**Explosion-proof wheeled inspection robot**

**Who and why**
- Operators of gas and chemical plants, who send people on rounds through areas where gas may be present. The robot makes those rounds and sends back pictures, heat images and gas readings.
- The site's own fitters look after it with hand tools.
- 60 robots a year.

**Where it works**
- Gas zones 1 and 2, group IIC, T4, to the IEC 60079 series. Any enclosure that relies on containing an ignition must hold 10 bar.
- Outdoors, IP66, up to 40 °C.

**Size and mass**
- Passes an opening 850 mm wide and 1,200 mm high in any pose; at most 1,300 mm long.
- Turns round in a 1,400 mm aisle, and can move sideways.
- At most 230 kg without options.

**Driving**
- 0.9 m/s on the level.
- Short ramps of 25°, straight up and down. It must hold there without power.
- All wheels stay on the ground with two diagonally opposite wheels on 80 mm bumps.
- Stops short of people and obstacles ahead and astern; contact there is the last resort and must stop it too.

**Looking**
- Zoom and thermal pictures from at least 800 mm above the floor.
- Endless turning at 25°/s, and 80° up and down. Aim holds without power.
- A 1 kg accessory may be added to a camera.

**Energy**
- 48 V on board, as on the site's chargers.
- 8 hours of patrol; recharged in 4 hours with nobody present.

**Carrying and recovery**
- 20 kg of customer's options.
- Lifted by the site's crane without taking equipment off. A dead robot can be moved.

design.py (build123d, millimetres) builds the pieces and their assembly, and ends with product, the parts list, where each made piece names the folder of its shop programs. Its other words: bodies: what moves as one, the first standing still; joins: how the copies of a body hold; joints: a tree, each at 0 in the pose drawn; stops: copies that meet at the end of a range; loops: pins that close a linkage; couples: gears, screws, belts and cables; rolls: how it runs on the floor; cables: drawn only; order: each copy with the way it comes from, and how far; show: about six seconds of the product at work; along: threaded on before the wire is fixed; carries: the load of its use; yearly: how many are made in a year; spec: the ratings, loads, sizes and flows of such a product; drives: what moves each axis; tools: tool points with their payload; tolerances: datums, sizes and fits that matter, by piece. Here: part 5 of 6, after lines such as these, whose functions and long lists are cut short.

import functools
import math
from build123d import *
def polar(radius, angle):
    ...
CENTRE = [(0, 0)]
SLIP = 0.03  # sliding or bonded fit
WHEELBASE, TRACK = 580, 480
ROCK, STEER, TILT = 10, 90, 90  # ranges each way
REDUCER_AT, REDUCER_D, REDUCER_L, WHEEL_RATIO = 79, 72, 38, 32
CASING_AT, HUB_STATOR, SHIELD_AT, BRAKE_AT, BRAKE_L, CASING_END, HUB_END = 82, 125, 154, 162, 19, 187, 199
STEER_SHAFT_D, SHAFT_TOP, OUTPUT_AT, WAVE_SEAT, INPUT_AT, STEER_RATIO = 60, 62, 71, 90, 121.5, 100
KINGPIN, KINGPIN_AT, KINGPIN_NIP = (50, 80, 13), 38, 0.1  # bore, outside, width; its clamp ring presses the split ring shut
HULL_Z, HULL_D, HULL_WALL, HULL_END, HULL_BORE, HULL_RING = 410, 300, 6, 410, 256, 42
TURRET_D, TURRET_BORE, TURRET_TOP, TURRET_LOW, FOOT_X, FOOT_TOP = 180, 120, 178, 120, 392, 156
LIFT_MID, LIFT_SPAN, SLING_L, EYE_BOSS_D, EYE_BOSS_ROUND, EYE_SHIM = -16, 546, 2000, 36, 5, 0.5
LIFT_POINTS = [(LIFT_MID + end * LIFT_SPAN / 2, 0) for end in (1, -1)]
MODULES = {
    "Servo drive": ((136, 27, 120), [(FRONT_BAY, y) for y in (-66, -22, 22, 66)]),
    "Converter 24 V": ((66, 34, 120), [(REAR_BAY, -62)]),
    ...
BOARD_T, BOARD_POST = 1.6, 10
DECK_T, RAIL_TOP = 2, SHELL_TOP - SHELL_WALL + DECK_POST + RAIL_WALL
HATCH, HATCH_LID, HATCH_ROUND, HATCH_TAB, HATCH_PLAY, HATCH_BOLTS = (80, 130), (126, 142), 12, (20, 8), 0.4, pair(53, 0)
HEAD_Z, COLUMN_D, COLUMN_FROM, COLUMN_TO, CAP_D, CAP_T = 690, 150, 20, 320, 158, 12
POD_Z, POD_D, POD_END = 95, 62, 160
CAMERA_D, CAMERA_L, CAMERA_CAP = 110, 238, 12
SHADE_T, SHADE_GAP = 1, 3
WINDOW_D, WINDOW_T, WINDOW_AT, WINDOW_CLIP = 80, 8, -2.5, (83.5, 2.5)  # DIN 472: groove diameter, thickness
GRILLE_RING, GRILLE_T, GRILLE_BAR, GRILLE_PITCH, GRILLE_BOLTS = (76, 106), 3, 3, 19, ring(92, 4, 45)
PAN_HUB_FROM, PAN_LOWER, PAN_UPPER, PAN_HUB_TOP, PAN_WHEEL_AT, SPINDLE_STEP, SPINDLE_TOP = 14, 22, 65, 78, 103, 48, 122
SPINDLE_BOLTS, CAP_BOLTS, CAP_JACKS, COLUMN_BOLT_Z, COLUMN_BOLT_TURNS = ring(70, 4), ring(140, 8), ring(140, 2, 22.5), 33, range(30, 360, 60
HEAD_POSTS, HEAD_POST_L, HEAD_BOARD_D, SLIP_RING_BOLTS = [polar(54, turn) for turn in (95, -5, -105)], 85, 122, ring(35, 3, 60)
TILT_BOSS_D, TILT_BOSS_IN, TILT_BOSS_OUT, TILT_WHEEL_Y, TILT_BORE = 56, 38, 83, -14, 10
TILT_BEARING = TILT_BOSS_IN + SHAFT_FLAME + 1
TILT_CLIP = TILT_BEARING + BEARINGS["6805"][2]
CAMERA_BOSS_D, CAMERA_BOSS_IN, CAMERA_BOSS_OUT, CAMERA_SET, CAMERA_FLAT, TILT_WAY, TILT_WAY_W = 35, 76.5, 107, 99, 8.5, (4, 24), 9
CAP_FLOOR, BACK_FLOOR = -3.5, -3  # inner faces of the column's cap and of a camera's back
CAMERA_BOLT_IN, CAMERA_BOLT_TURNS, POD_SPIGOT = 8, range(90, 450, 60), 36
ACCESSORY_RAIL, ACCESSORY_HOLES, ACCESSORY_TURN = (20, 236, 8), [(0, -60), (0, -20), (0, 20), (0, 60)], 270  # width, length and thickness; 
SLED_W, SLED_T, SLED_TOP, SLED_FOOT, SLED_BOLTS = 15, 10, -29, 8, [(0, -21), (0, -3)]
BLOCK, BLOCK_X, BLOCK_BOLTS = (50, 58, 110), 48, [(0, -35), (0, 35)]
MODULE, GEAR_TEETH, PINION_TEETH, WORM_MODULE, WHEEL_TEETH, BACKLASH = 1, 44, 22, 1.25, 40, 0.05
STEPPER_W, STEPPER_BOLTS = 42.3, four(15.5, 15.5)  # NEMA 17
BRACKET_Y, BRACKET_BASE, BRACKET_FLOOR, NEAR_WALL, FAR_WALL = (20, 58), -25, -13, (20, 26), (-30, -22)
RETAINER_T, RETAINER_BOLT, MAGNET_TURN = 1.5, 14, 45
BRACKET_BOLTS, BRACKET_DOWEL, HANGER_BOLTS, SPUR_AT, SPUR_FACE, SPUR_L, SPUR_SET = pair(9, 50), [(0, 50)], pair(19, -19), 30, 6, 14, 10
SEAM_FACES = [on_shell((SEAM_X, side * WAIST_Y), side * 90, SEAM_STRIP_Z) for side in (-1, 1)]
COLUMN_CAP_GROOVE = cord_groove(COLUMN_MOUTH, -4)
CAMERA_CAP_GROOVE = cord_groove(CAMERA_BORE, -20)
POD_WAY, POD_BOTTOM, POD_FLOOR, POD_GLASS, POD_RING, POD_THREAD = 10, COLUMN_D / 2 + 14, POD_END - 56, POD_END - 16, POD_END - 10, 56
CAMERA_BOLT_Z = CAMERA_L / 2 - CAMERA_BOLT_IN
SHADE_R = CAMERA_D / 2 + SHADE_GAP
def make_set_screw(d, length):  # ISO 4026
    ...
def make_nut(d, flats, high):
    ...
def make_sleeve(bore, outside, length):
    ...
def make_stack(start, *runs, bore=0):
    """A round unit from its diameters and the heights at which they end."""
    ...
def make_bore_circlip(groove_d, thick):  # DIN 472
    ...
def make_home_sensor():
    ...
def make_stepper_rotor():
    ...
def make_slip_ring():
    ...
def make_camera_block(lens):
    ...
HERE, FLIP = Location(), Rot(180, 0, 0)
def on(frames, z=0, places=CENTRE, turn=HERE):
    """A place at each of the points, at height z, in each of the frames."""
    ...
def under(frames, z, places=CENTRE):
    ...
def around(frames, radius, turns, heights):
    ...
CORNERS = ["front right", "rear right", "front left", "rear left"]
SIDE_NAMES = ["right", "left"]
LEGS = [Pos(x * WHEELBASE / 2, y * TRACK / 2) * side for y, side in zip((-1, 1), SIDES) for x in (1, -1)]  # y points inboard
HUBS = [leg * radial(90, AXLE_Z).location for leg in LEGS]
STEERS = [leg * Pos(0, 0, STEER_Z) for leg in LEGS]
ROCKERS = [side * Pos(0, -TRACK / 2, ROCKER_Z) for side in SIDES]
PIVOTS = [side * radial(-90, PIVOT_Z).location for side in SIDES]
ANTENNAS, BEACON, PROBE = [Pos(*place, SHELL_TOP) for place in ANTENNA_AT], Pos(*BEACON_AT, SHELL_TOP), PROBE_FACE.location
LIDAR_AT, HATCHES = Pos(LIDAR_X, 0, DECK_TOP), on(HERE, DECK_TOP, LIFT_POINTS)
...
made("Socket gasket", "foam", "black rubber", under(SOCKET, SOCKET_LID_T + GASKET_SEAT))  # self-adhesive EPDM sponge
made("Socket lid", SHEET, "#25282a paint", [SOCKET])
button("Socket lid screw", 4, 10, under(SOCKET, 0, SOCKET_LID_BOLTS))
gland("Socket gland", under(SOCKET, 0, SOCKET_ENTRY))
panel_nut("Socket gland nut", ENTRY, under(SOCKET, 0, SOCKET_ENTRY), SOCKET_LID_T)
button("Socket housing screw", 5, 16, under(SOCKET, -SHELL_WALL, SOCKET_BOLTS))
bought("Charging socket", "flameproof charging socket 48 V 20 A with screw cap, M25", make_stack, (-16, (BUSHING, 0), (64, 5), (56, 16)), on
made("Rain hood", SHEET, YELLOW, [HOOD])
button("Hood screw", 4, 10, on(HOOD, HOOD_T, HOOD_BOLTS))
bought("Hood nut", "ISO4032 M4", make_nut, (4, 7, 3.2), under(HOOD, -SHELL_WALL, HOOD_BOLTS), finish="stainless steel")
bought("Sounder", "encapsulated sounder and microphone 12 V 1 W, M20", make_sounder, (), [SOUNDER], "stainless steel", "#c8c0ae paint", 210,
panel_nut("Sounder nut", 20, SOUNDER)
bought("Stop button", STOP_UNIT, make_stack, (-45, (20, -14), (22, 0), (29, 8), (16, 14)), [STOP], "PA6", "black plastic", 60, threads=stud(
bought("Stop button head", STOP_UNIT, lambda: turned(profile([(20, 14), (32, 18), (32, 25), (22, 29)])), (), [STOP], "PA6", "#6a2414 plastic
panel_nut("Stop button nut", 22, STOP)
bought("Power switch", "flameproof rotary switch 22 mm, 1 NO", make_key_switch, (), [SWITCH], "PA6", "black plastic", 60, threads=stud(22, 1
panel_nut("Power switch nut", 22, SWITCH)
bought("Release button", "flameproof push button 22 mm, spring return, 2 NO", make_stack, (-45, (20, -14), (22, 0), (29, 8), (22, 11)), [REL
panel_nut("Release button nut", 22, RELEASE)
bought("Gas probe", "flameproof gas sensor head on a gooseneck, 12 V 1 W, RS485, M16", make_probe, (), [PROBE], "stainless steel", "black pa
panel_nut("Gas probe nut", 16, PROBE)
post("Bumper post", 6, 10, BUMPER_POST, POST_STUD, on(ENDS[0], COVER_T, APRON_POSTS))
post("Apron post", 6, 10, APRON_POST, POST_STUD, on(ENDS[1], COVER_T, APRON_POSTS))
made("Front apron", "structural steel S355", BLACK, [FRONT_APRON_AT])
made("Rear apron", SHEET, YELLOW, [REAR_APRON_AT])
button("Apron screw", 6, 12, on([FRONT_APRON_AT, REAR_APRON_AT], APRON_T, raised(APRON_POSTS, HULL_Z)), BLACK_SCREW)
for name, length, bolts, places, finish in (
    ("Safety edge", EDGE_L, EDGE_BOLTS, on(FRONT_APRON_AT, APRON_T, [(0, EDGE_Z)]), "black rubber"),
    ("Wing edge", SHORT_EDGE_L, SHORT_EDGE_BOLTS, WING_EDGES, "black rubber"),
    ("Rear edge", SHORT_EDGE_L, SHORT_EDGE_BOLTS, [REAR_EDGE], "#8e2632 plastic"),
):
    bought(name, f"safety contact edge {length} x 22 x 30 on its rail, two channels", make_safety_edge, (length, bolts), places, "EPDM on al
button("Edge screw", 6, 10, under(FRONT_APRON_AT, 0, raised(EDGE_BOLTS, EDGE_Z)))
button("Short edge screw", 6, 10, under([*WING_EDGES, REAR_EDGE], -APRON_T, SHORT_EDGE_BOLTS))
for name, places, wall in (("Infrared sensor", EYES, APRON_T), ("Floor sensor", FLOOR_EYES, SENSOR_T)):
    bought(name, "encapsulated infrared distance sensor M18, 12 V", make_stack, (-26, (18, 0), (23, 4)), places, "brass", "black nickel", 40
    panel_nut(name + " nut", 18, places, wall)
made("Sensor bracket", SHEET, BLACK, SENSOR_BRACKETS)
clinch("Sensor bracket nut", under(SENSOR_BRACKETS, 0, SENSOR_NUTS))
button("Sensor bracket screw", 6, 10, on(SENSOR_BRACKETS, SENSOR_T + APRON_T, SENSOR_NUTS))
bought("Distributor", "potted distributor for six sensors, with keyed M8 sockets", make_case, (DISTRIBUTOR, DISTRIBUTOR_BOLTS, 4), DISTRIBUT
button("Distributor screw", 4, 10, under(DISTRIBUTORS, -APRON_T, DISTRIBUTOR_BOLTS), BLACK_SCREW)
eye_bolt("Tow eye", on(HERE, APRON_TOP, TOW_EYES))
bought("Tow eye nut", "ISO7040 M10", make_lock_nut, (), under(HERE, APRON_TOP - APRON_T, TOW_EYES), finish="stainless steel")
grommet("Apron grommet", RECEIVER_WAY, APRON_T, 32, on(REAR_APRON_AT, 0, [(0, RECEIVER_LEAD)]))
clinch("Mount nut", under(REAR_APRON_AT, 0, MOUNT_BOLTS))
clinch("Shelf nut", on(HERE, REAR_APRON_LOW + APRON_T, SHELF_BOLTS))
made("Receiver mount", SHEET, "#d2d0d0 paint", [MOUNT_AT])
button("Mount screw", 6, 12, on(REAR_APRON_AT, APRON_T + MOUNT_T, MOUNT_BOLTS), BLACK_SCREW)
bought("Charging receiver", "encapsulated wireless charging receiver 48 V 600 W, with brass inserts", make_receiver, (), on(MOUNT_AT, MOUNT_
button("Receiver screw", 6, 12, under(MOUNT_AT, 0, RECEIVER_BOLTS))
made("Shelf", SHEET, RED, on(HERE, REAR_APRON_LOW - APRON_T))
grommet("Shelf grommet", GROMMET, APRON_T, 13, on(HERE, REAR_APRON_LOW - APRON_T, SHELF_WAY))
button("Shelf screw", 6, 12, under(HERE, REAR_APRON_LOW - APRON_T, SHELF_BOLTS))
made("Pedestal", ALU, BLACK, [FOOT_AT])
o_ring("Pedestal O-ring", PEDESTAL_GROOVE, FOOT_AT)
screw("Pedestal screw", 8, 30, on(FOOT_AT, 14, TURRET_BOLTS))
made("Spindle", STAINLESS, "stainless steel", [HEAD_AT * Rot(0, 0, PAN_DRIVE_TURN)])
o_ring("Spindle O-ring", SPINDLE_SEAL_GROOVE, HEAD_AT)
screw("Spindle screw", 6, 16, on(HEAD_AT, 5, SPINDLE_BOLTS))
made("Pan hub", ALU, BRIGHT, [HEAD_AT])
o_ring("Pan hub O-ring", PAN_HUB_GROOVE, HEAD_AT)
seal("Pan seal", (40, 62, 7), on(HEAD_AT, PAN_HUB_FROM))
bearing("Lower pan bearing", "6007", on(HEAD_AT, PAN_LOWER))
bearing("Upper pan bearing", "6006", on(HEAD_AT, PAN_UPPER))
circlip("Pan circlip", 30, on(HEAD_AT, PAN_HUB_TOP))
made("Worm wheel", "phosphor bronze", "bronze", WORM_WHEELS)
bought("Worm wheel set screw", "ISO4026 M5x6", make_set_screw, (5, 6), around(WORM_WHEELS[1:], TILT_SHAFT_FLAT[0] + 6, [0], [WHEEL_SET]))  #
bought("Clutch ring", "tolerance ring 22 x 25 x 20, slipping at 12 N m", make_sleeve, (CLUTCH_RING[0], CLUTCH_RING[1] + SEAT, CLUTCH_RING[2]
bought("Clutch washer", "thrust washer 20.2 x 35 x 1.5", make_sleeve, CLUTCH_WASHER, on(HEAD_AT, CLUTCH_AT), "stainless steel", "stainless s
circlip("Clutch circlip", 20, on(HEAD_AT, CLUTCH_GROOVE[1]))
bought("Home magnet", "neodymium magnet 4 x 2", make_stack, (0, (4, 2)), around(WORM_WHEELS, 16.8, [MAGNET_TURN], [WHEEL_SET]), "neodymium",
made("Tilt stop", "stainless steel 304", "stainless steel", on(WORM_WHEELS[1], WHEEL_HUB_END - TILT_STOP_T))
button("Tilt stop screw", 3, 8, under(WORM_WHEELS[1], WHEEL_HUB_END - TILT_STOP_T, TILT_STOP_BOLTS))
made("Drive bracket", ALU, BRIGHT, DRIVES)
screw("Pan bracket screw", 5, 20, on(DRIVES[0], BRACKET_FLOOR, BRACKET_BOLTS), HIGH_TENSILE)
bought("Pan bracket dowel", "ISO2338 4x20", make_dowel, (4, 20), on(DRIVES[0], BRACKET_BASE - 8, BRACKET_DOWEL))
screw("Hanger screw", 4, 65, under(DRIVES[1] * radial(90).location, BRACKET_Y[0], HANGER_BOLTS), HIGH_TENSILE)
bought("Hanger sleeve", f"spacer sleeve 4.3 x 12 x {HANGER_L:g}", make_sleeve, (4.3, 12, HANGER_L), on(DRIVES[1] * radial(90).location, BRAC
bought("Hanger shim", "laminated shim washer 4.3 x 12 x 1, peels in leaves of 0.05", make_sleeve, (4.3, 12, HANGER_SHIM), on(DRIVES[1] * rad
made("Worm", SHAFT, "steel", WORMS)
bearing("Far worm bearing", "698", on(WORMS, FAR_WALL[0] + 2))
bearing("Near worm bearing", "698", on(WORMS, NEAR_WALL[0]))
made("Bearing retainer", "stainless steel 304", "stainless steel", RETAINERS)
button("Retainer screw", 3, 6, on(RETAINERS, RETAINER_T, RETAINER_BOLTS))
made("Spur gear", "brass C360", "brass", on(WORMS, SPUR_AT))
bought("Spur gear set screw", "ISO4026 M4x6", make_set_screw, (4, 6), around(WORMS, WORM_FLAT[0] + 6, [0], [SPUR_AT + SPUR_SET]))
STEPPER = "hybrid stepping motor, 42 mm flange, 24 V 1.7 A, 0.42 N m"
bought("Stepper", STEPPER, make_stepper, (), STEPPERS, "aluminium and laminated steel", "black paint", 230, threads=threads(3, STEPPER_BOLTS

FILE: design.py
bought("Stepper rotor", STEPPER, make_stepper_rotor, (), PINIONS, "steel", "steel", 55)
screw("Stepper screw", 3, 10, on(STEPPERS, NEAR_WALL[1] - NEAR_WALL[0], STEPPER_BOLTS))
made("Pinion", "steel C45", "steel", on(PINIONS, SPUR_AT - NEAR_WALL[0]))
bought("Pinion set screw", "ISO4026 M4x6", make_set_screw, (4, 6), around(PINIONS, 2 + 6, [0], [SPUR_AT - NEAR_WALL[0] + SPUR_SET]))
bought("Home sensor", "flat Hall home sensor 5 V, sensing at its edge", make_home_sensor, (), on(DRIVES, BRACKET_FLOOR, [(0, BRACKET_Y[0] + 4)]), "potted", "black plastic", 2)
post("Head board post", 4, 7, HEAD_POST_L, 7, on(HEAD_AT, PAN_HUB_TOP, HEAD_POSTS))
made("Head board", "FR4", "green", on(HEAD_AT, HEAD_BOARD_Z))
screw("Head board screw", 4, 8, on(HEAD_AT, HEAD_BOARD_Z + BOARD_T, HEAD_POSTS))
SLIP_RING = "capsule slip ring 22 mm, 3 ways of 5 A and 10 for RS485 and Ethernet"
bought("Slip ring", SLIP_RING, make_slip_ring, (), on(HEAD_AT, HEAD_BOARD_Z), "PC and gold contacts", "black plastic", 30)
bought("Slip ring core", SLIP_RING, make_stack, (SPINDLE_TOP - 12, (12 - SLIP, HEAD_BOARD_Z - 4.3)), [HEAD_AT], "PC and gold contacts", "brass", 12)
screw("Slip ring screw", 3, 8, on(HEAD_AT, HEAD_BOARD_Z + BOARD_T, SLIP_RING_BOLTS))
bought("Slip ring nut", "ISO4032 M3", make_nut, (3, 5.5, 2.4), under(HEAD_AT, HEAD_BOARD_Z - 4, SLIP_RING_BOLTS))
made("Column", STAINLESS, POLISHED, [HEAD_AT])
button("Column screw", 6, 16, around(HEAD_AT, COLUMN_D / 2, COLUMN_BOLT_TURNS, [COLUMN_BOLT_Z]))
made("Tilt boss", STAINLESS, POLISHED, TILT_ENDS)
made("Lamp pod", STAINLESS, POLISHED, [POD_AT], threads=threads(POD_THREAD, CENTRE, POD_RING + 2, POD_END))
bought("Spot lamp", "encapsulated LED spot module 24 V 6 W with its driver", make_stack, (0, (47.9, 36)), on(POD_AT, POD_FLOOR), "aluminium", "aluminium", 90)
bought("Lamp glass", "toughened glass disc 54 x 6", make_stack, (0, (54, 6)), on(POD_AT, POD_GLASS), "glass", "clear", 34)
made("Lamp ring", STAINLESS, POLISHED, [POD_AT], threads=threads(POD_THREAD, CENTRE, POD_RING, POD_END - 0.5, True))
made("Column cap", ALU, BUFFED, on(HEAD_AT, COLUMN_TO))
o_ring("Column cap O-ring", COLUMN_CAP_GROOVE, on(HEAD_AT, COLUMN_TO))
screw("Column cap screw", 4, 16, on(HEAD_AT, COLUMN_TO + CAP_T - 4.5, CAP_BOLTS))
made("Tilt shaft", STAINLESS, "stainless steel", [TILT_SHAFT_AT])
bearing("Tilt bearing", "6805", on(TILT_ENDS, TILT_BEARING))
circlip("Tilt circlip", 25, on(TILT_ENDS, TILT_CLIP))
seal("Tilt seal", (CAMERA_BOSS_D, 47, 7), under(TILT_ENDS, TILT_BOSS_OUT))  # it runs on the camera's boss
bought("Camera set screw", "ISO4026 M6x8", make_set_screw, (6, 8), around(TILT_ENDS, CAMERA_FLAT + 8, [90], [CAMERA_SET]))
made("Camera boss", STAINLESS, POLISHED, TILT_ENDS)
circlip("Camera circlip", 20, on(TILT_ENDS, CAMERA_BOSS_OUT))
made("Camera tube", STAINLESS, POLISHED, [CAMERAS[0], CAMERAS[1] * Rot(0, 180, 0)])
made("Camera back", ALU, BUFFED, CAMERA_BACKS)
made("Camera bezel", STAINLESS, POLISHED, on(CAMERAS, CAMERA_L / 2))
o_ring("Camera back O-ring", CAMERA_CAP_GROOVE, CAMERA_BACKS)
o_ring("Camera bezel O-ring", CAMERA_CAP_GROOVE, on(CAMERAS, CAMERA_L / 2))
bought("Camera window", "toughened glass disc 79.5 x 8", make_stack, (0, (WINDOW_D - 0.5, WINDOW_T)), on(CAMERAS[0], CAMERA_L / 2 + WINDOW_AT), "glass", "clear", 100)
bought("Thermal window", "germanium disc 79.5 x 8, hard coated", make_stack, (0, (WINDOW_D - 0.5, WINDOW_T)), on(CAMERAS[1], CAMERA_L / 2 + WINDOW_AT), "germanium", "dark grey glass", 212)
bought("Window circlip", "bore circlip DIN 472 80 x 2.5", make_bore_circlip, WINDOW_CLIP, on(CAMERAS, CAMERA_L / 2 + WINDOW_AT - WINDOW_CLIP[1]), "spring steel", "blackened steel", 23, flexible=True)
made("Window grille", STAINLESS, "stainless steel", on(CAMERAS[1], CAMERA_L / 2 + CAMERA_CAP))
button("Grille screw", 3, 8, on(CAMERAS[1], CAMERA_L / 2 + CAMERA_CAP + GRILLE_T, GRILLE_BOLTS))
button("Camera screw", 4, 8, around(CAMERAS, CAMERA_D / 2, [turn for turn in CAMERA_BOLT_TURNS[1:] if turn != ACCESSORY_TURN], (-CAMERA_BOLT_Z, CAMERA_BOLT_Z)))
made("Accessory rail", ALU, BUFFED, around(CAMERAS, CAMERA_D / 2, [ACCESSORY_TURN], [0]))
button("Accessory rail screw", 4, 16, around(CAMERAS, CAMERA_D / 2 + ACCESSORY_RAIL[2], [ACCESSORY_TURN], (-CAMERA_BOLT_Z, CAMERA_BOLT_Z)))
made("Sled", ALU, BRIGHT, SLEDS)
screw("Sled screw", 4, 16, on(CAMERAS, SLED_FOOT - CAMERA_L / 2 - BACK_FLOOR, SLED_BOLTS))
BLOCK_THREADS = [{"male": False, "d": 3, "pitch": 0.5, "from": [0, -BLOCK[1] / 2, z], "to": [0, 7 - BLOCK[1] / 2, z]} for _, z in BLOCK_BOLTS]
bought("Zoom camera", "block camera 1920 x 1080, 30x zoom, 12 V 5 W", make_camera_block, (46,), BLOCKS[:1], "boxed unit", "black plastic", 290, threads=BLOCK_THREADS)
bought("Thermal camera", "thermal camera 384 x 288, 12 V 3 W", make_camera_block, (38,), BLOCKS[1:], "boxed unit", "black plastic", 260, threads=BLOCK_THREADS)
button("Block screw", 3, 16, on(around(BLOCKS, BLOCK[1] / 2 + SLED_T, [-90], [0]), 0, BLOCK_BOLTS))
made("Sunshade", STAINLESS, POLISHED, CAMERAS)
bought("Shade washer", f"spacer washer 4.3 x 7 x {SHADE_GAP}", make_sleeve, (4.3, 7, SHADE_GAP), around(CAMERAS, CAMERA_D / 2, [90], (-CAMERA_BOLT_Z, CAMERA_BOLT_Z)), "stainless steel", "stainless steel", 0.6)
button("Shade screw", 4, 12, around(CAMERAS, SHADE_R + SHADE_T, [90], (-CAMERA_BOLT_Z, CAMERA_BOLT_Z)))

# Lifting: park the head looking ahead (a dead one is pushed round on its clutch), take both hatch lids off, and hook a two-leg sling, 2 m long or more, into the eyes. Shell, decks, lidar and beacon stay on.
# Each shim is peeled until its eye, screwed tight, lies fore and aft, in the plane of the sling.
bought("Eye shim", "laminated shim washer 10.5 x 25 x 1, peels in leaves of 0.05", make_sleeve, (10.5, 25, EYE_SHIM), on(HERE, HULL_Z + TURRET_TOP, LIFT_POINTS), "stainless steel", "stainless steel", 1.6)
eye_bolt("Lifting eye", on(HERE, HULL_Z + TURRET_TOP + EYE_SHIM, LIFT_POINTS))
made("Hatch lid", SHEET, "#2c2c30 paint", HATCHES)
clinch("Hatch nut", under(HATCHES, -DECK_T, HATCH_BOLTS))
button("Hatch screw, thread lock", 6, 12, on(HATCHES, DECK_T, HATCH_BOLTS), BLACK_SCREW)

def copies(name):
    _, maker, places = PARTS[name]
    piece = maker()
    return [place * piece for place in places]


if __name__ == "__main__":
    assembly = Compound(children=[
        *copies("Tyre"),  # Tyre
        *copies("Rim"),  # Rim
        *copies("Wheel washer"),  # Wheel washer
        *copies("Wheel bolt"),  # Wheel bolt
        *copies("Wheel shaft"),  # Wheel shaft
        *copies("Hub housing"),  # Hub housing
        *copies("Hub housing O-ring"),  # Hub housing O-ring
        *copies("Wheel seal"),  # Wheel seal
        *copies("Outer wheel bearing inner"),  # Outer wheel bearing inner
        *copies("Outer wheel bearing outer"),  # Outer wheel bearing outer
        *copies("Inner wheel bearing inner"),  # Inner wheel bearing inner
        *copies("Inner wheel bearing outer"),  # Inner wheel bearing outer
        *copies("Wheel circlip"),  # Wheel circlip
        *copies("Wheel key"),  # Wheel key
        *copies("Wheel reducer case"),  # Wheel reducer case
        *copies("Wheel reducer carrier"),  # Wheel reducer carrier
        *copies("Wheel reducer sun"),  # Wheel reducer sun
        *copies("Wheel reducer screw"),  # Wheel reducer screw
        *copies("Motor casing"),  # Motor casing
        *copies("Wheel motor stack"),  # Wheel motor stack
        *copies("Wheel motor windings"),  # Wheel motor windings
        *copies("Wheel motor rotor"),  # Wheel motor rotor
        *copies("Motor shaft"),  # Motor shaft
        *copies("End shield"),  # End shield
        *copies("Front motor bearing inner"),  # Front motor bearing inner
        *copies("Front motor bearing outer"),  # Front motor bearing outer
        *copies("Motor bearing inner"),  # Motor bearing inner
        *copies("Motor bearing outer"),  # Motor bearing outer
        *copies("Shield screw"),  # Shield screw
        *copies("Brake body"),  # Brake body
        *copies("Brake disc"),  # Brake disc
        *copies("Brake screw"),  # Brake screw
        *copies("Wheel encoder reader"),  # Wheel encoder reader
        *copies("Wheel encoder ring"),  # Wheel encoder ring
        *copies("Wheel encoder screw"),  # Wheel encoder screw
        *copies("Hub cover"),  # Hub cover
        *copies("Hub cover O-ring"),  # Hub cover O-ring
        *copies("Tie bolt"),  # Tie bolt
        *copies("Elbow gland"),  # Elbow gland
        *copies("Upright"),  # Upright
        *copies("Steering arm"),  # Steering arm
        *copies("Arm dowel"),  # Arm dowel
        *copies("Arm screw"),  # Arm screw
        *copies("Leg screw"),  # Leg screw
        *copies("Stop dog"),  # Stop dog
        *copies("Dog screw"),  # Dog screw
        *copies("Cable guard"),  # Cable guard
        *copies("Guard screw"),  # Guard screw
        *copies("Steering shaft"),  # Steering shaft
        *copies("Cable tube"),  # Cable tube
        *copies("Tube bush"),  # Tube bush
        *copies("Steering nose"),  # Steering nose
        *copies("Steering seal"),  # Steering seal
        *copies("Kingpin bearing inner"),  # Kingpin bearing inner
        *copies("Kingpin bearing outer"),  # Kingpin bearing outer
        *copies("Clamp ring"),  # Clamp ring
        *copies("Clamp ring screw"),  # Clamp ring screw
        *copies("Kingpin locknut"),  # Kingpin locknut
        *copies("Coupling ring"),  # Coupling ring
        *copies("Steering housing"),  # Steering housing
        *copies("Steering housing O-ring"),  # Steering housing O-ring
        *copies("Steering reducer housing"),  # Steering reducer housing
        *copies("Steering reducer output"),  # Steering reducer output
        *copies("Steering reducer input"),  # Steering reducer input
        *copies("Steering reducer screw"),  # Steering reducer screw
        *copies("Output hub"),  # Output hub
        *copies("Output screw"),  # Output screw
        *copies("Steering motor stack"),  # Steering motor stack
        *copies("Steering motor windings"),  # Steering motor windings
        *copies("Steering motor rotor"),  # Steering motor rotor
        *copies("Rotor sleeve"),  # Rotor sleeve
        *copies("Sleeve screw"),  # Sleeve screw
        *copies("Steering encoder reader"),  # Steering encoder reader
        *copies("Steering encoder ring"),  # Steering encoder ring
        *copies("Steering encoder screw"),  # Steering encoder screw
        *copies("Steering cover"),  # Steering cover
        *copies("Steering cover O-ring"),  # Steering cover O-ring
        *copies("Tube bearing inner"),  # Tube bearing inner
        *copies("Tube bearing outer"),  # Tube bearing outer
        *copies("Tube seal"),  # Tube seal
        *copies("Steering cover screw"),  # Steering cover screw
        *copies("Steering gland"),  # Steering gland
        *copies("Steering unit screw"),  # Steering unit screw
        *copies("Stop pin"),  # Stop pin
        *copies("Limit switch"),  # Limit switch
        *copies("Rocker plate"),  # Rocker plate
        *copies("Rocker beam"),  # Rocker beam
        *copies("Rocker gusset"),  # Rocker gusset
        *copies("Rocker horn"),  # Rocker horn
        *copies("Pivot hub"),  # Pivot hub
        *copies("Pivot hub screw"),  # Pivot hub screw
        *copies("Grease plug"),  # Grease plug
        *copies("Stub axle"),  # Stub axle
        *copies("Stub axle screw"),  # Stub axle screw
        *copies("Inner pivot bearing inner"),  # Inner pivot bearing inner
        *copies("Inner pivot bearing outer"),  # Inner pivot bearing outer
        *copies("Outer pivot bearing inner"),  # Outer pivot bearing inner
        *copies("Outer pivot bearing outer"),  # Outer pivot bearing outer
        *copies("Pivot locknut"),  # Pivot locknut
        *copies("Pivot disc"),  # Pivot disc
        *copies("Disc screw"),  # Disc screw
        *copies("Buffer pin"),  # Buffer pin
        *copies("Buffer"),  # Buffer
        *copies("Differential bar"),  # Differential bar
        *copies("Bar bush"),  # Bar bush
        *copies("Bar washer"),  # Bar washer
        *copies("Bar pin"),  # Bar pin
        *copies("Link"),  # Link
        *copies("Horn rod end"),  # Horn rod end
        *copies("Horn rod ball"),  # Horn rod ball
        *copies("Bar rod end"),  # Bar rod end
        *copies("Bar rod ball"),  # Bar rod ball
        *copies("Link nut"),  # Link nut
        *copies("Horn washer"),  # Horn washer
        *copies("Horn screw"),  # Horn screw
        *copies("Horn nut"),  # Horn nut
        *copies("Bar end washer"),  # Bar end washer
        *copies("Bar end screw"),  # Bar end screw
        *copies("Hull"),  # Hull
        *copies("Earthing strap"),  # Earthing strap
        *copies("Strap screw"),  # Strap screw
        *copies("End cover"),  # End cover
        *copies("End cover O-ring"),  # End cover O-ring
        *copies("End cover screw"),  # End cover screw
        *copies("Front socket"),  # Front socket
        *copies("Front plug"),  # Front plug
        *copies("Rear socket"),  # Rear socket
        *copies("Rear plug"),  # Rear plug
        *copies("Stopping plug"),  # Stopping plug
        *copies("Terminal chamber"),  # Terminal chamber
        *copies("Chamber screw"),  # Chamber screw
        *copies("Line bushing"),  # Line bushing
        *copies("Terminal strip"),  # Terminal strip
        *copies("Strip screw"),  # Strip screw
        *copies("Chamber gland"),  # Chamber gland
        *copies("Switch gland"),  # Switch gland
        *copies("Chamber gasket"),  # Chamber gasket
        *copies("Chamber lid"),  # Chamber lid
        *copies("Lid screw"),  # Lid screw
        *copies("Rack"),  # Rack
        *copies("Runner"),  # Runner
        *copies("Runner screw"),  # Runner screw
        *copies("Fan"),  # Fan
        *copies("Fan screw"),  # Fan screw
        *copies("Rack grommet"),  # Rack grommet
        *copies("Rack screw"),  # Rack screw
        *copies("Battery"),  # Battery
        *copies("Battery screw"),  # Battery screw
        *copies("Servo drive"),  # Servo drive
        *copies("Converter 24 V"),  # Converter 24 V
        *copies("Converter 12 V"),  # Converter 12 V
        *copies("Router"),  # Router
        *copies("Safety relay"),  # Safety relay
        *copies("Inertial unit"),  # Inertial unit
        *copies("Contactor"),  # Contactor
        *copies("Precharge relay"),  # Precharge relay
        *copies("Brake chopper"),  # Brake chopper
        *copies("Charge diode"),  # Charge diode
        *copies("Main fuse"),  # Main fuse
        *copies("Computer"),  # Computer
        *copies("Computer post"),  # Computer post
        *copies("Module screw"),  # Module screw
        *copies("Riser"),  # Riser
        *copies("Riser screw"),  # Riser screw
        *copies("Standby battery"),  # Standby battery
        *copies("Standby standoff"),  # Standby standoff
        *copies("Standby screw"),  # Standby screw
        *copies("Line plug"),  # Line plug
        *copies("Power board"),  # Power board
        *copies("Board standoff"),  # Board standoff
        *copies("Power board screw"),  # Power board screw
        *copies("Bearer"),  # Bearer
        *copies("Bearer screw"),  # Bearer screw
        *copies("Bearer nut"),  # Bearer nut
        *copies("Shell"),  # Shell
        *copies("Rear shell"),  # Rear shell
        *copies("Seam strip"),  # Seam strip
        *copies("Seam bearer"),  # Seam bearer
        *copies("Seam nut"),  # Seam nut
        *copies("Shell washer"),  # Shell washer
        *copies("Shell screw"),  # Shell screw
        *copies("Deck post"),  # Deck post
        *copies("Deck rail"),  # Deck rail
        *copies("Rail nut"),  # Rail nut
        *copies("Rear deck"),  # Rear deck
        *copies("Front deck"),  # Front deck
        *copies("Deck screw"),  # Deck screw
        *copies("Deck grommet"),  # Deck grommet
        *copies("Lidar base"),  # Lidar base
        *copies("Lidar base screw"),  # Lidar base screw
        *copies("Lidar"),  # Lidar
        *copies("Lidar screw"),  # Lidar screw
        *copies("Antenna foot"),  # Antenna foot
        *copies("Antenna coupler"),  # Antenna coupler
        *copies("Antenna whip"),  # Antenna whip
        *copies("Antenna nut"),  # Antenna nut
        *copies("Beacon base"),  # Beacon base
        *copies("Beacon lens"),  # Beacon lens
        *copies("Beacon nut"),  # Beacon nut
        *copies("Side lamp"),  # Side lamp
        *copies("Side lamp lens"),  # Side lamp lens
        *copies("Lamp screw"),  # Lamp screw
        *copies("Lamp plug"),  # Lamp plug
        *copies("Socket housing"),  # Socket housing
        *copies("Socket gasket"),  # Socket gasket
        *copies("Socket lid"),  # Socket lid
        *copies("Socket lid screw"),  # Socket lid screw
        *copies("Socket gland"),  # Socket gland
        *copies("Socket gland nut"),  # Socket gland nut
        *copies("Socket housing screw"),  # Socket housing screw
        *copies("Charging socket"),  # Charging socket
        *copies("Rain hood"),  # Rain hood
        *copies("Hood screw"),  # Hood screw
        *copies("Hood nut"),  # Hood nut
        *copies("Sounder"),  # Sounder
        *copies("Sounder nut"),  # Sounder nut
        *copies("Stop button"),  # Stop button
        *copies("Stop button head"),  # Stop button head
        *copies("Stop button nut"),  # Stop button nut
        *copies("Power switch"),  # Power switch
        *copies("Power switch nut"),  # Power switch nut
        *copies("Release button"),  # Release button
        *copies("Release button nut"),  # Release button nut
        *copies("Gas probe"),  # Gas probe
        *copies("Gas probe nut"),  # Gas probe nut
        *copies("Bumper post"),  # Bumper post
        *copies("Apron post"),  # Apron post
        *copies("Front apron"),  # Front apron
        *copies("Rear apron"),  # Rear apron
        *copies("Apron screw"),  # Apron screw
        *copies("Safety edge"),  # Safety edge
        *copies("Wing edge"),  # Wing edge
        *copies("Rear edge"),  # Rear edge
        *copies("Edge screw"),  # Edge screw
        *copies("Short edge screw"),  # Short edge screw
        *copies("Infrared sensor"),  # Infrared sensor
        *copies("Infrared sensor nut"),  # Infrared sensor nut
        *copies("Floor sensor"),  # Floor sensor
        *copies("Floor sensor nut"),  # Floor sensor nut
        *copies("Sensor bracket"),  # Sensor bracket
        *copies("Sensor bracket nut"),  # Sensor bracket nut
        *copies("Sensor bracket screw"),  # Sensor bracket screw
        *copies("Distributor"),  # Distributor
        *copies("Distributor screw"),  # Distributor screw
        *copies("Tow eye"),  # Tow eye
        *copies("Tow eye nut"),  # Tow eye nut
        *copies("Apron grommet"),  # Apron grommet
        *copies("Mount nut"),  # Mount nut
        *copies("Shelf nut"),  # Shelf nut
        *copies("Receiver mount"),  # Receiver mount
        *copies("Mount screw"),  # Mount screw
        *copies("Charging receiver"),  # Charging receiver
        *copies("Receiver screw"),  # Receiver screw
        *copies("Shelf"),  # Shelf
        *copies("Shelf grommet"),  # Shelf grommet
        *copies("Shelf screw"),  # Shelf screw
        *copies("Pedestal"),  # Pedestal
        *copies("Pedestal O-ring"),  # Pedestal O-ring
        *copies("Pedestal screw"),  # Pedestal screw
        *copies("Spindle"),  # Spindle
        *copies("Spindle O-ring"),  # Spindle O-ring
        *copies("Spindle screw"),  # Spindle screw
        *copies("Pan hub"),  # Pan hub
        *copies("Pan hub O-ring"),  # Pan hub O-ring
        *copies("Pan seal"),  # Pan seal
        *copies("Lower pan bearing inner"),  # Lower pan bearing inner
        *copies("Lower pan bearing outer"),  # Lower pan bearing outer
        *copies("Upper pan bearing inner"),  # Upper pan bearing inner
        *copies("Upper pan bearing outer"),  # Upper pan bearing outer
        *copies("Pan circlip"),  # Pan circlip
        *copies("Worm wheel"),  # Worm wheel
        *copies("Worm wheel set screw"),  # Worm wheel set screw
        *copies("Clutch ring"),  # Clutch ring
        *copies("Clutch washer"),  # Clutch washer
        *copies("Clutch circlip"),  # Clutch circlip
        *copies("Home magnet"),  # Home magnet
        *copies("Tilt stop"),  # Tilt stop
        *copies("Tilt stop screw"),  # Tilt stop screw
        *copies("Drive bracket"),  # Drive bracket
        *copies("Pan bracket screw"),  # Pan bracket screw
        *copies("Pan bracket dowel"),  # Pan bracket dowel
        *copies("Hanger screw"),  # Hanger screw
        *copies("Hanger sleeve"),  # Hanger sleeve
        *copies("Hanger shim"),  # Hanger shim
        *copies("Worm"),  # Worm
        *copies("Far worm bearing inner"),  # Far worm bearing inner
        *copies("Far worm bearing outer"),  # Far worm bearing outer
        *copies("Near worm bearing inner"),  # Near worm bearing inner
        *copies("Near worm bearing outer"),  # Near worm bearing outer
        *copies("Bearing retainer"),  # Bearing retainer
        *copies("Retainer screw"),  # Retainer screw
        *copies("Spur gear"),  # Spur gear
        *copies("Spur gear set screw"),  # Spur gear set screw
        *copies("Stepper"),  # Stepper
        *copies("Stepper rotor"),  # Stepper rotor
        *copies("Stepper screw"),  # Stepper screw
        *copies("Pinion"),  # Pinion
        *copies("Pinion set screw"),  # Pinion set screw
        *copies("Home sensor"),  # Home sensor
        *copies("Head board post"),  # Head board post
        *copies("Head board"),  # Head board
        *copies("Head board screw"),  # Head board screw
        *copies("Slip ring"),  # Slip ring
        *copies("Slip ring core"),  # Slip ring core
        *copies("Slip ring screw"),  # Slip ring screw
        *copies("Slip ring nut"),  # Slip ring nut
        *copies("Column"),  # Column
        *copies("Column screw"),  # Column screw
        *copies("Tilt boss"),  # Tilt boss
        *copies("Lamp pod"),  # Lamp pod
        *copies("Spot lamp"),  # Spot lamp
        *copies("Lamp glass"),  # Lamp glass
        *copies("Lamp ring"),  # Lamp ring
        *copies("Column cap"),  # Column cap
        *copies("Column cap O-ring"),  # Column cap O-ring
        *copies("Column cap screw"),  # Column cap screw
        *copies("Tilt shaft"),  # Tilt shaft
        *copies("Tilt bearing inner"),  # Tilt bearing inner
        *copies("Tilt bearing outer"),  # Tilt bearing outer
        *copies("Tilt circlip"),  # Tilt circlip
        *copies("Tilt seal"),  # Tilt seal
        *copies("Camera set screw"),  # Camera set screw
        *copies("Camera boss"),  # Camera boss
        *copies("Camera circlip"),  # Camera circlip
        *copies("Camera tube"),  # Camera tube
        *copies("Camera back"),  # Camera back
        *copies("Camera bezel"),  # Camera bezel
        *copies("Camera back O-ring"),  # Camera back O-ring
        *copies("Camera bezel O-ring"),  # Camera bezel O-ring
        *copies("Camera window"),  # Camera window
        *copies("Thermal window"),  # Thermal window
        *copies("Window circlip"),  # Window circlip
        *copies("Window grille"),  # Window grille
        *copies("Grille screw"),  # Grille screw
        *copies("Camera screw"),  # Camera screw
        *copies("Sled"),  # Sled
        *copies("Sled screw"),  # Sled screw
        *copies("Zoom camera"),  # Zoom camera
        *copies("Thermal camera"),  # Thermal camera
        *copies("Block screw"),  # Block screw
        *copies("Sunshade"),  # Sunshade
        *copies("Shade washer"),  # Shade washer
        *copies("Shade screw"),  # Shade screw
        *copies("Accessory rail"),  # Accessory rail
        *copies("Accessory rail screw"),  # Accessory rail screw
        *copies("Eye shim"),  # Eye shim
        *copies("Lifting eye"),  # Lifting eye
        *copies("Hatch lid"),  # Hatch lid
        *copies("Hatch nut"),  # Hatch nut
        *copies("Hatch screw, thread lock"),  # Hatch screw, thread lock
    ])


# ---------------------------------------------------------------- what moves as one, and what is joined


def share(k, groups, *names):
    """The copies of these pieces that belong to the k-th of so many like groups."""
    counts = {name: len(PARTS[name][2]) // groups for name in names}
    return [f"{name}-{k * count + n + 1}" for name, count in counts.items() for n in range(count)]


def every(*names):
    return share(0, 1, *names)


def point(frame, x=0, y=0, z=0):
    return [round(c, 3) for c in (frame * Pos(x, y, z)).position]


def way(frame, x=0, y=0, z=0):
    return [round(c, 4) for c in ((frame * Pos(x, y, z)).position - frame.position).normalized()]


def rings(side, *bearings):
    return [f"{name} {side}" for name in bearings]


def both_rings(name):
    return name + " inner", name + " outer"


WHEEL_BEARINGS, PIVOT_BEARINGS = ("Outer wheel bearing", "Inner wheel bearing"), ("Inner pivot bearing", "Outer pivot bearing")
PAN_BEARINGS, WORM_BEARINGS = ("Lower pan bearing", "Upper pan bearing"), ("Far worm bearing", "Near worm bearing")
MOTOR_BEARINGS = ("Front motor bearing", "Motor bearing")
ON_WHEEL = ["Tyre", "Rim", "Wheel washer", "Wheel bolt", "Wheel shaft", *rings("inner", *WHEEL_BEARINGS), "Wheel circlip", "Wheel key", "Wheel reducer carrier"]
ON_WHEEL_ROTOR = ["Motor shaft", "Wheel motor rotor", "Wheel reducer sun", *rings("inner", *MOTOR_BEARINGS), "Brake disc", "Wheel encoder ring"]
ON_LEG = [
    "Upright", "Steering arm", "Arm dowel", "Arm screw", "Leg screw", "Stop dog", "Dog screw", "Cable guard", "Guard screw", "Steering shaft", "Cable tube", "Tube bush", "Steering reducer output",
    "Output hub", "Output screw", "Coupling ring", "Tube bearing inner", "Kingpin bearing inner", "Kingpin locknut", "Steering encoder ring",
    "Hub housing", "Hub housing O-ring", "Wheel seal", *rings("outer", *WHEEL_BEARINGS, *MOTOR_BEARINGS), "Wheel reducer case", "Wheel reducer screw",
    "Motor casing", "Wheel motor stack", "Wheel motor windings", "End shield", "Shield screw", "Brake body", "Brake screw", "Wheel encoder reader", "Wheel encoder screw", "Hub cover",
    "Hub cover O-ring", "Tie bolt", "Elbow gland"]
ON_STEERING_ROTOR = ["Rotor sleeve", "Sleeve screw", "Steering motor rotor", "Steering reducer input"]
ON_ROCKER = [
    "Rocker plate", "Rocker beam", "Rocker gusset", "Rocker horn", "Pivot hub", "Pivot hub screw", *rings("outer", *PIVOT_BEARINGS), "Pivot disc", "Disc screw", "Horn rod ball", "Horn washer", "Horn screw",
    "Horn nut", "Stop pin", "Limit switch", "Steering nose", "Steering seal", "Steering housing", "Steering housing O-ring", "Steering reducer housing", "Steering reducer screw",
    "Steering motor stack", "Steering motor windings", "Steering encoder reader", "Steering encoder screw", "Steering cover", "Steering cover O-ring", "Tube bearing outer", "Tube seal", "Steering cover screw",
    "Steering gland", "Steering unit screw", "Kingpin bearing outer", "Clamp ring", "Clamp ring screw", "Grease plug"]
ON_LINK = ["Link", "Link nut", "Horn rod end", "Bar rod end"]
ON_BAR = ["Differential bar", "Bar bush", "Bar washer", "Bar rod ball", "Bar end washer", "Bar end screw"]
ON_COLUMN = [
    "Pan hub", "Pan hub O-ring", "Pan seal", *rings("outer", *PAN_BEARINGS, *WORM_BEARINGS, "Tilt bearing"), "Drive bracket", "Bearing retainer", "Retainer screw", "Pan bracket screw", "Hanger screw", "Hanger sleeve", "Hanger shim", "Stepper",
    "Stepper screw", "Home sensor", "Head board post", "Head board", "Head board screw", "Slip ring", "Slip ring screw", "Slip ring nut", "Column", "Column screw", "Tilt boss", "Tilt seal", "Lamp pod",
    "Spot lamp", "Lamp glass", "Lamp ring", "Pan bracket dowel", "Column cap", "Column cap O-ring", "Column cap screw"]
ON_CAMERAS = [
    "Tilt shaft", "Tilt bearing inner", "Tilt circlip", "Tilt stop", "Tilt stop screw", "Camera set screw", "Camera boss", "Camera circlip", "Camera tube", "Camera back", "Camera bezel", "Camera back O-ring", "Camera bezel O-ring",
    "Camera window", "Thermal window", "Window circlip", "Window grille", "Grille screw", "Camera screw", "Accessory rail", "Accessory rail screw", "Sled", "Sled screw", "Zoom camera", "Thermal camera", "Block screw", "Sunshade", "Shade washer", "Shade screw"]
ON_WORM = ["Worm", *rings("inner", *WORM_BEARINGS), "Spur gear", "Spur gear set screw"]
ON_STEPPER_ROTOR = ["Stepper rotor", "Pinion", "Pinion set screw"]
HEAD_AXES = ["pan", "tilt"]

bodies = {"hull": ["Hull-1"], "differential": every(*ON_BAR), "column": every(*ON_COLUMN) + ["Line plug-3"], "cameras": every(*ON_CAMERAS) + share(1, 2, "Worm wheel", "Home magnet") + ["Worm wheel set screw-1"]}
for k, side in enumerate(SIDE_NAMES):
    bodies |= {f"{side} rocker": share(k, 2, *ON_ROCKER), f"{side} link": share(k, 2, *ON_LINK)}
for k, corner in enumerate(CORNERS):
    bodies |= {f"{corner} {body}": share(k, 4, *names) for body, names in (("leg", ON_LEG), ("steering rotor", ON_STEERING_ROTOR), ("wheel", ON_WHEEL), ("wheel rotor", ON_WHEEL_ROTOR))}
for k, axis in enumerate(HEAD_AXES):
    bodies |= {f"{axis} worm": share(k, 2, *ON_WORM), f"{axis} rotor": share(k, 2, *ON_STEPPER_ROTOR)}


def joined(how, host, *guests):
    """Each copy of the guests with the copy of the host that carries it."""
    hosts = [host] if host not in PARTS else every(host)
    return [[guest, carrier, how] for k, carrier in enumerate(hosts) for guest in share(k, len(hosts), *guests)]


joins = [
    # TIG fillet welds
    *joined("weld", "Rocker beam", "Rocker plate", "Rocker horn", "Rocker gusset"), *joined("weld", "Rocker plate", "Rocker gusset"),
    *joined("weld", "Column", "Tilt boss", "Lamp pod"), *joined("weld", "Camera tube", "Camera boss"),
    *joined("overmould", "Rim", "Tyre"),
    *joined("press", "Wheel shaft", *rings("inner", *WHEEL_BEARINGS)), *joined("press", "Hub housing", "Inner wheel bearing outer", "Wheel seal"),
    *joined("press", "Motor shaft", *rings("inner", *MOTOR_BEARINGS), "Wheel reducer sun"), *joined("press", "End shield", "Motor bearing outer"), *joined("press", "Upright", "Arm dowel"),
    *joined("press", "Cable tube", "Tube bush", "Tube bearing inner"), *joined("press", "Steering nose", "Steering seal"), *joined("press", "Steering cover", "Tube seal"), *joined("press", "Rocker plate", "Stop pin"),
    *joined("press", "Stub axle", "Inner pivot bearing inner"), *joined("press", "Pivot hub", *rings("outer", *PIVOT_BEARINGS)), *joined("press", "Differential bar", "Bar bush"),
    *joined("press", "Spindle", *rings("inner", *PAN_BEARINGS), "Clutch ring"), ["Clutch ring-1", "Worm wheel-1", "press"], *joined("press", "Pan hub", *rings("outer", *PAN_BEARINGS), "Pan seal"),
    *joined("press", "Worm", *rings("inner", *WORM_BEARINGS)), *joined("press", "Drive bracket", *rings("outer", *WORM_BEARINGS)), *joined("press", "Tilt boss", "Tilt bearing outer", "Tilt seal"),
    *joined("press", "Steering shaft", "Cable tube"), *joined("press", "Pan hub", "Pan bracket dowel"), *joined("press", "Seam bearer", "Seam nut"),
    *joined("press", "Rack", "Board standoff", "Standby standoff"), *joined("press", "Sensor bracket", "Sensor bracket nut"),
    *joined("press", "Bearer", "Bearer nut"), *joined("press", "Deck rail", "Rail nut"), *joined("press", "Rear apron", "Mount nut", "Shelf nut"),
    *[[nut, deck, "press"] for k, deck in enumerate(every("Front deck", "Rear deck")) for nut in share(k, 2, "Hatch nut")],
    # Retaining compound on the motors and the encoders; flameproof cement round the glasses, the spot lamp and the slip ring's core; adhesive on the rest.
    # Cement also stops the lamp's lead hole and the tilt shaft's ends; it isn't drawn
    *joined("glue", "Motor casing", "Wheel motor stack"), *joined("glue", "Motor shaft", "Wheel motor rotor", "Wheel encoder ring"),
    *joined("glue", "Steering housing", "Steering motor stack"), *joined("glue", "Rotor sleeve", "Steering motor rotor"), *joined("glue", "Cable tube", "Steering encoder ring"),
    *joined("glue", "Buffer pin", "Buffer"), *joined("glue", "Spindle", "Slip ring core"), *joined("glue", "Drive bracket", "Home sensor"), *joined("glue", "Lamp pod", "Spot lamp", "Lamp glass"),
    *joined("glue", "Worm wheel", "Home magnet"), *joined("glue", "Terminal chamber", "Chamber gasket"), *joined("glue", "Socket housing", "Socket gasket"), *joined("glue", "Shell", "Seam strip"),
    *joined("glue", "Camera bezel-1", "Camera window"), *joined("glue", "Camera bezel-2", "Thermal window"),
    *[[plug, host, "glue"] for plug, host in zip(every("Line plug"), ("Computer-1", "Computer-1", "Stepper-2"))],
]


# ---------------------------------------------------------------- axes and drives

UP, DOWN, FORE, AFT, LEFT, RIGHT = [0, 0, 1], [0, 0, -1], [1, 0, 0], [-1, 0, 0], [0, 1, 0], [0, -1, 0]


def hinge(name, on_body, moves, at, axis, swing=None, **more):
    return {"name": name, "type": "hinge", "on": on_body, "moves": moves, "at": at, "axis": axis, **({"range": [-swing, swing]} if swing else {}), **more}


# The tilt's range is the controller's. It homes by creeping onto its stop, and then back to the magnet.
# Both axes come up to every preset from the same side, and the seals' drag keeps them on that flank of the worm.
joints = [
    hinge("pan", "hull", "column", point(HEAD_AT, z=PAN_UPPER), UP), hinge("tilt", "column", "cameras", point(TILT_FRAME), LEFT, TILT),
    hinge("differential", "hull", "differential", point(BAR_AT), UP, 16)]
loops, stops, couples = [], [], []
drives = [{"joint": axis, "by": share(k, 2, "Stepper", "Stepper rotor"), "rated": 7, "peak": 9, "speed": speed} for k, (axis, speed) in enumerate(zip(HEAD_AXES, (30, 40)))]
for k, side in enumerate(SIDE_NAMES):
    rocker, link = f"{side} rocker", f"{side} link"
    joints += [
        hinge(rocker, "hull", rocker, point(PIVOTS[k], z=TRACK / 2), way(PIVOTS[k], z=1), ROCK, holds_by="load"),  # the ground moves it
        {"name": link, "type": "ball", "on": rocker, "moves": link, "at": point(HORN_EYES[k]), "axis": LEFT, "range": {"tilt": [-6, 6], "lean": [-6, 6], "turn": [-20, 20]}}]
    loops.append({"between": [link, "differential"], "type": "ball", "at": point(BAR_EYES[k]), "axis": UP})
    stops += [{"joint": rocker, "at": at, "between": [f"Rocker plate-{k + 1}", buffer]} for at, buffer in zip((-ROCK, ROCK), share(k, 2, "Buffer"))]
for k, corner in enumerate(CORNERS):
    rocker, leg, steering, wheel = f"{SIDE_NAMES[k // 2]} rocker", f"{corner} leg", f"{corner} steering", f"{corner} wheel"
    joints += [
        # The range is the controller's; the limit switches and the stop pins lie beyond it
        hinge(steering, rocker, leg, point(STEERS[k], z=KINGPIN_AT + KINGPIN[2] / 2), UP, STEER), hinge(steering + " rotor", rocker, steering + " rotor", point(STEERS[k], z=INPUT_AT), UP),
        hinge(wheel, leg, wheel, point(HUBS[k]), LEFT), hinge(wheel + " rotor", leg, wheel + " rotor", point(HUBS[k], z=SHIELD_AT), LEFT)]
    couples += [
        {"follows": steering + " rotor", "drive": steering, "ratio": -STEER_RATIO, "between": share(k, 4, "Steering reducer input", "Steering reducer output"), "unit": True},
        {"follows": wheel + " rotor", "drive": wheel, "ratio": WHEEL_RATIO, "between": share(k, 4, "Wheel reducer sun", "Wheel reducer carrier"), "unit": True}]
    # Straight up a ramp of 30 degrees, at 0.3 m/s and 0.3 m/s2, the two lower wheels give 72 N m each, a peak; it turns and crabs on 15 degrees at the most.
    # With options on its front deck it takes such a ramp nose uphill, both ways. Downhill it goes at 0.2 m/s at the most.
    drives += [
        {"joint": steering, "by": share(k, 4, "Steering motor stack", "Steering motor rotor"), "rated": 35, "peak": 82, "speed": 90},
        {"joint": wheel, "by": share(k, 4, "Wheel motor stack", "Wheel motor rotor"), "rated": 36, "peak": 85, "speed": 450, "brake": True}]
for k, axis in enumerate(HEAD_AXES):
    joints += [hinge(f"{axis} {body}", "column", f"{axis} {body}", point(frames[k]), way(frames[k], z=1)) for body, frames in (("worm", WORMS), ("rotor", STEPPERS))]
    couples += [
        {"follows": axis + " worm", "drive": axis, "ratio": WHEEL_TEETH * (-1, 1)[k], "between": share(k, 2, "Worm", "Worm wheel")},
        {"follows": axis + " rotor", "drive": axis + " worm", "ratio": -GEAR_TEETH / PINION_TEETH, "between": share(k, 2, "Pinion", "Spur gear")}]


# ---------------------------------------------------------------- order of assembly


def put(names, side=None, travel=None, **more):
    return {"put": names, **({"from": side, "travel": travel} if side else {}), **more}


def group(name, steps, side, travel):
    """Built aside, then put in as one."""
    return [{"group": name, "steps": steps}, put(["@" + name], side, travel)]


def placing(k, groups, frame):
    """A function that puts the k-th share of some pieces in, from a distance along z of the frame, or from a vector in it."""
    def fit(start, *names):
        start = Vector(0, 0, start) if isinstance(start, (int, float)) else Vector(start)
        return put(share(k, groups, *names), way(frame, *start), round(start.length)) if start.length else put(share(k, groups, *names))
    return fit


def moves(frame, *legs):
    return [[round(c * Vector(leg).length, 2) for c in way(frame, *leg)] for leg in legs]


def leg_steps(k):
    """No press works through a bearing's balls. A forked shim between the wheel flange and the seal pushes the seal home, and backs the housing while the inner bearing goes in.
    The motor bearing's inner ring stands on a sleeve that reaches through the end shield's bore.
    The gearbox comes with its sun gear apart: that is pressed onto the motor shaft on the bench, and slides into mesh with it."""
    fit, inboard, outboard = placing(k, 4, HUBS[k]), way(HUBS[k], z=1), way(HUBS[k], z=-1)
    shaft = [fit(0, "Wheel shaft"), fit(90, "Wheel seal"), fit(80, *both_rings("Outer wheel bearing"))]
    rotor = [fit(0, "Motor shaft"), fit(70, "Wheel motor rotor"), fit(-20, *both_rings("Front motor bearing")), fit(-10, "Wheel reducer sun")]
    shield = [fit(0, "End shield"), fit(-10, *both_rings("Motor bearing")), *group(f"{CORNERS[k]} motor shaft", rotor, outboard, 40)]
    return [
        fit(0, "Upright"), fit(70, "Hub housing"), *group(f"{CORNERS[k]} wheel shaft", shaft, outboard, 100), fit(55, *both_rings("Inner wheel bearing")),
        fit(40, "Wheel circlip"), put(share(k, 4, "Wheel key"), path=moves(HUBS[k], (5, 0, 0), (0, 0, 35))), fit(40, "Wheel reducer case", "Wheel reducer carrier"),
        fit(55, "Wheel reducer screw"), fit(40, "Hub housing O-ring"), fit(45, "Motor casing"), fit(75, "Wheel motor stack", "Wheel motor windings"),
        *group(f"{CORNERS[k]} end shield", shield, inboard, 90), fit(45, "Shield screw"), fit(30, "Brake body", "Brake disc"), fit(35, "Brake screw"), fit(12, "Wheel encoder ring"), fit(12, "Wheel encoder reader"),
        fit(20, "Wheel encoder screw"), *group(f"{CORNERS[k]} hub cover", [fit(0, "Hub cover"), fit(-25, "Hub cover O-ring")], inboard, 35), fit(150, "Tie bolt"),
        fit((0, 15, 0), "Elbow gland"), fit((0, 15, 0), "Arm dowel"), fit((0, 15, 0), "Steering arm"), fit((0, 40, 0), "Arm screw"), fit(-10, "Stop dog"), fit(-30, "Dog screw"),
        fit(20, "Cable guard"), fit(12, "Guard screw")]


def steering_steps(k):
    fit = placing(k, 4, STEERS[k])
    return [
        fit(0, "Steering housing"), fit(-40, "Steering reducer housing", "Steering reducer output", "Steering reducer input"), fit(-30, "Steering reducer screw"),
        fit(70, "Steering motor stack", "Steering motor windings"), *group(f"{CORNERS[k]} rotor sleeve", [fit(0, "Rotor sleeve"), fit(20, "Steering motor rotor")], UP, 75), fit(75, "Sleeve screw"),
        fit(-10, "Output hub"), fit(-15, "Output screw"), fit(-55, "Steering housing O-ring"),
        *group(f"{CORNERS[k]} kingpin", [
            fit(0, "Steering nose"), fit(-12, "Steering seal"), fit(-55, "Steering shaft"), fit(85, *both_rings("Kingpin bearing")), fit(70, "Clamp ring"), fit(75, "Clamp ring screw"),
            fit(70, "Kingpin locknut"), fit(70, "Coupling ring"), fit(90, "Cable tube")], DOWN, 150),
        fit(55, "Steering encoder ring"),
        *group(f"{CORNERS[k]} steering cover", [
            fit(0, "Steering cover"), fit(-10, "Steering encoder reader"), fit(-20, "Steering encoder screw"), fit(-25, "Steering cover O-ring")], UP, 50),
        fit(20, *both_rings("Tube bearing")), fit(15, "Tube seal"), fit(12, "Tube bush"), fit(25, "Steering cover screw"), fit(15, "Steering gland")]


def rocker_steps(k):
    fit, out = placing(k, 2, ROCKERS[k]), placing(k, 2, PIVOTS[k])
    steps = [
        fit(0, "Rocker plate"), fit(20, "Rocker beam"), fit(70, "Rocker gusset"), fit(20, "Rocker horn"), fit(-20, "Pivot hub"), fit(35, "Pivot hub screw"), *one_by_one("Grease plug", share(k, 2, "Grease plug"), 15),
        out(-25, *both_rings("Inner pivot bearing")), out(40, *both_rings("Outer pivot bearing")), fit(40, "Stop pin"), fit(30, "Limit switch")]
    for n in (2 * k, 2 * k + 1):
        corner = placing(n, 4, LEGS[n])
        steps += [*group(f"{CORNERS[n]} steering unit", steering_steps(n), UP, 60), corner(95, "Steering unit screw"), *group(f"{CORNERS[n]} hub unit", leg_steps(n), DOWN, 40), corner(-40, "Leg screw")]
    return steps


def side_steps(k):
    out = placing(k, 2, PIVOTS[k])
    glands, gaskets, outward = share(k, 2, "Chamber gland"), share(k, 2, "Chamber gasket"), way(PIVOTS[k], z=1)
    chamber = [out(0, "Terminal chamber"), put(gaskets[:1], way(PIVOTS[k], z=-1), 10), put(gaskets[1:], outward, 10)]
    return [
        out(10, "Stub axle"), out(25, "Stub axle screw"), out(20, "Buffer pin"), out(30, "Buffer"), *group(f"{SIDE_NAMES[k]} chamber", chamber, outward, 15), out(55, "Chamber screw"),
        out(45, "Terminal strip"), out(45, "Strip screw"), put(glands[:2], way(PIVOTS[k], x=1), 15), put(glands[2:], way(PIVOTS[k], x=-1), 15), put(share(k, 2, "Switch gland"), UP, 15), out(10, "Chamber lid"),
        out(20, "Lid screw"), *group(f"{SIDE_NAMES[k]} rocker", rocker_steps(k), outward, 200), out(25, "Pivot locknut"), out(10, "Pivot disc"), out(30, "Disc screw"),
        *[step for n in (2 * k, 2 * k + 1) for step in (
            *group(f"{CORNERS[n]} wheel", [put(share(n, 4, "Rim")), put(share(n, 4, "Tyre"), outward, 90)], outward, 100),  # the tyre is moulded onto the rim, not pushed on
            *[put(share(n, 4, name), outward, 60) for name in ("Wheel washer", "Wheel bolt")])]]


def link_steps(k):
    fit, nuts, inboard = placing(k, 2, HERE), share(k, 2, "Link nut"), way(HORN_BOLTS[k], z=1)
    return [
        fit(10, "Bar end washer"),
        *group(f"{SIDE_NAMES[k]} link", [
            fit(0, "Link"), *group(f"{SIDE_NAMES[k]} horn end", [fit(0, "Horn rod end", "Horn rod ball"), put(nuts[:1], FORE, 30)], AFT, 25),
            *group(f"{SIDE_NAMES[k]} bar end", [fit(0, "Bar rod end", "Bar rod ball"), put(nuts[1:], AFT, 30)], FORE, 25)], UP, 40),
        fit(35, "Bar end screw"), fit(35, "Horn washer"), put(share(k, 2, "Horn screw"), inboard, 45), put(share(k, 2, "Horn nut"), [-c for c in inboard], 20)]


def worm_drive_steps(k):
    fit = placing(k, 2, DRIVES[k])
    return [
        fit(0, "Drive bracket"), fit(45, "Home sensor"), fit((60, 0, 0), *both_rings("Far worm bearing")), fit((60, 0, 0), "Worm"), fit((30, 0, 0), *both_rings("Near worm bearing")),
        fit((25, 0, 0), "Bearing retainer"), fit((10, 0, 0), "Retainer screw")]


def worm_wheel_steps(k, travel, *more):
    fit = placing(k, 2, WORM_WHEELS[k])
    return group(f"{HEAD_AXES[k]} worm wheel", [fit(0, "Worm wheel"), fit((*polar(10, MAGNET_TURN), 0), "Home magnet"), *more], UP, travel)


def stepper_steps(k):
    fit = placing(k, 2, DRIVES[k])
    return [
        fit((-30, 0, 0), "Stepper", "Stepper rotor"), fit((15, 0, 0), "Stepper screw"), fit((20, 0, 0), "Spur gear"), put(share(k, 2, "Spur gear set screw"), way(WORMS[k], x=1), 10),
        fit((20, 0, 0), "Pinion"), put(share(k, 2, "Pinion set screw"), way(PINIONS[k], x=1), 10)]


def one_by_one(name, frames, travel):
    """Copies that each come along their own axis."""
    return [put([copy], way(frame, z=1), travel) for copy, frame in zip(every(name), PARTS[name][2]) if copy in frames]


def camera_steps(k):
    fit, end = placing(k, 2, CAMERAS[k]), placing(k, 2, TILT_ENDS[k])
    block, window = (("Zoom camera-1", "Camera window-1"), ("Thermal camera-1", "Thermal window-1"))[k]
    return [
        end(50, *both_rings("Tilt bearing")), end(45, "Tilt circlip"), end(40, "Tilt seal"), *group(f"{SIDE_NAMES[k]} camera tube", [fit(0, "Camera tube"), end(-30, "Camera boss")], way(TILT_ENDS[k], z=1), 40),
        put(share(k, 2, "Camera circlip"), path=moves(TILT_ENDS[k], (0, 0, 15)) + moves(CAMERAS[k], (0, 0, 140))), end((0, 120, 0), "Camera set screw"),
        *group(f"{SIDE_NAMES[k]} camera back", [
            fit(0, "Camera back"), fit(15, "Camera back O-ring"), fit(30, "Sled"), fit(35, "Sled screw"), put([block], UP, 20), fit((0, -20, 0), "Block screw")], AFT, 250),
        *group(f"{SIDE_NAMES[k]} bezel", [fit(0, "Camera bezel"), put([window], AFT, 35), fit(-25, "Window circlip"), fit(-15, "Camera bezel O-ring")], FORE, 30),
        *one_by_one("Camera screw", share(k, 2, "Camera screw"), 12), fit((0, -15, 0), "Accessory rail"), fit((0, -25, 0), "Accessory rail screw"), fit((0, 10, 0), "Shade washer"), fit(300, "Sunshade"), fit((0, 15, 0), "Shade screw")]


def column_steps():
    fit, ends, wheel = placing(0, 1, HERE), [placing(k, 2, TILT_ENDS[k]) for k in (0, 1)], placing(0, 1, WORM_WHEELS[1])
    return [
        fit(0, "Column"), *[end(50, "Tilt boss") for end in ends], put(["Lamp pod-1"], FORE, 15), put(["Spot lamp-1"], FORE, 60), put(["Lamp glass-1"], FORE, 20), put(["Lamp ring-1"], FORE, 15),
        *worm_wheel_steps(1, 120, wheel(-10, "Tilt stop"), wheel(-15, "Tilt stop screw")), put(["Tilt shaft-1"], LEFT, 200), put(["Worm wheel set screw-1"], UP, 70), *camera_steps(0), *camera_steps(1),
        put(["Window grille-1"], FORE, 25), put(every("Grille screw"), FORE, 25)]


def head_steps():
    """The column goes on open. The leads of cameras, lamp and tilt drive are plugged into the board through its mouth; the drive's is mated above the rim, and the cap goes on last."""
    fit = placing(0, 1, HERE)
    return [
        *group("head", column_steps(), UP, 170), *one_by_one("Column screw", every("Column screw"), 20),
        *group("column cap", [
            fit(0, "Column cap"), fit(-35, "Column cap O-ring"), fit(-35, "Hanger sleeve"), fit(-15, "Hanger shim"), *group("tilt drive", [*worm_drive_steps(1), *stepper_steps(1), put(["Line plug-3"], LEFT, 10)], DOWN, 30),
            fit(-70, "Hanger screw")], UP, 80),
        fit(25, "Column cap screw")]


def rack_steps():
    fit = placing(0, 1, HERE)
    return [
        fit(0, "Rack"), put(every("Rack grommet"), FORE, 10), put(every("Board standoff"), AFT, 15), fit(15, "Standby standoff"), put(["Power board-1"], FORE, 10), put(every("Power board screw"), FORE, 10),
        put(["End cover-2"], AFT, 10), put(every("Rack screw"), FORE, 20), put(["End cover O-ring-2"], FORE, 800), put(every("Rear socket"), AFT, 15),
        fit(200, "Battery"), fit(-20, "Battery screw"), fit(40, "Riser"), *[fit(220, name) for name in MODULES], fit(-15, "Module screw"),
        *group("computer", [fit(0, "Computer"), fit(-15, "Computer post"), put(every("Line plug")[:2], UP, 10)], UP, 140), fit(-25, "Riser screw"),
        fit(-10, "Standby battery"), fit(-30, "Standby screw"), fit(-10, "Fan"), fit(-35, "Fan screw"), fit(-10, "Runner"), fit(-20, "Runner screw")]


def through_wall(names, nut, frame, inside=20):
    """A fitting that comes from outside, and its nut or screws from inside."""
    return [put(names, way(frame, z=1), 50), put(nut, way(frame, z=-1), inside)]


def front_shell_steps():
    fit, screws = placing(0, 1, HERE), slice(0, 2)
    return [
        fit(0, "Shell"), *[put(share(k, 2, "Seam strip"), way(face.location, z=-1), 10) for k, face in enumerate(SEAM_FACES)], *through_wall(["Gas probe-1"], ["Gas probe nut-1"], PROBE),
        *group("seam bearer", [fit(0, "Seam bearer"), fit(-20, "Seam nut")], DOWN, 20), put(every("Shell washer")[screws], UP, 10), put(every("Shell screw")[screws], UP, 20)]
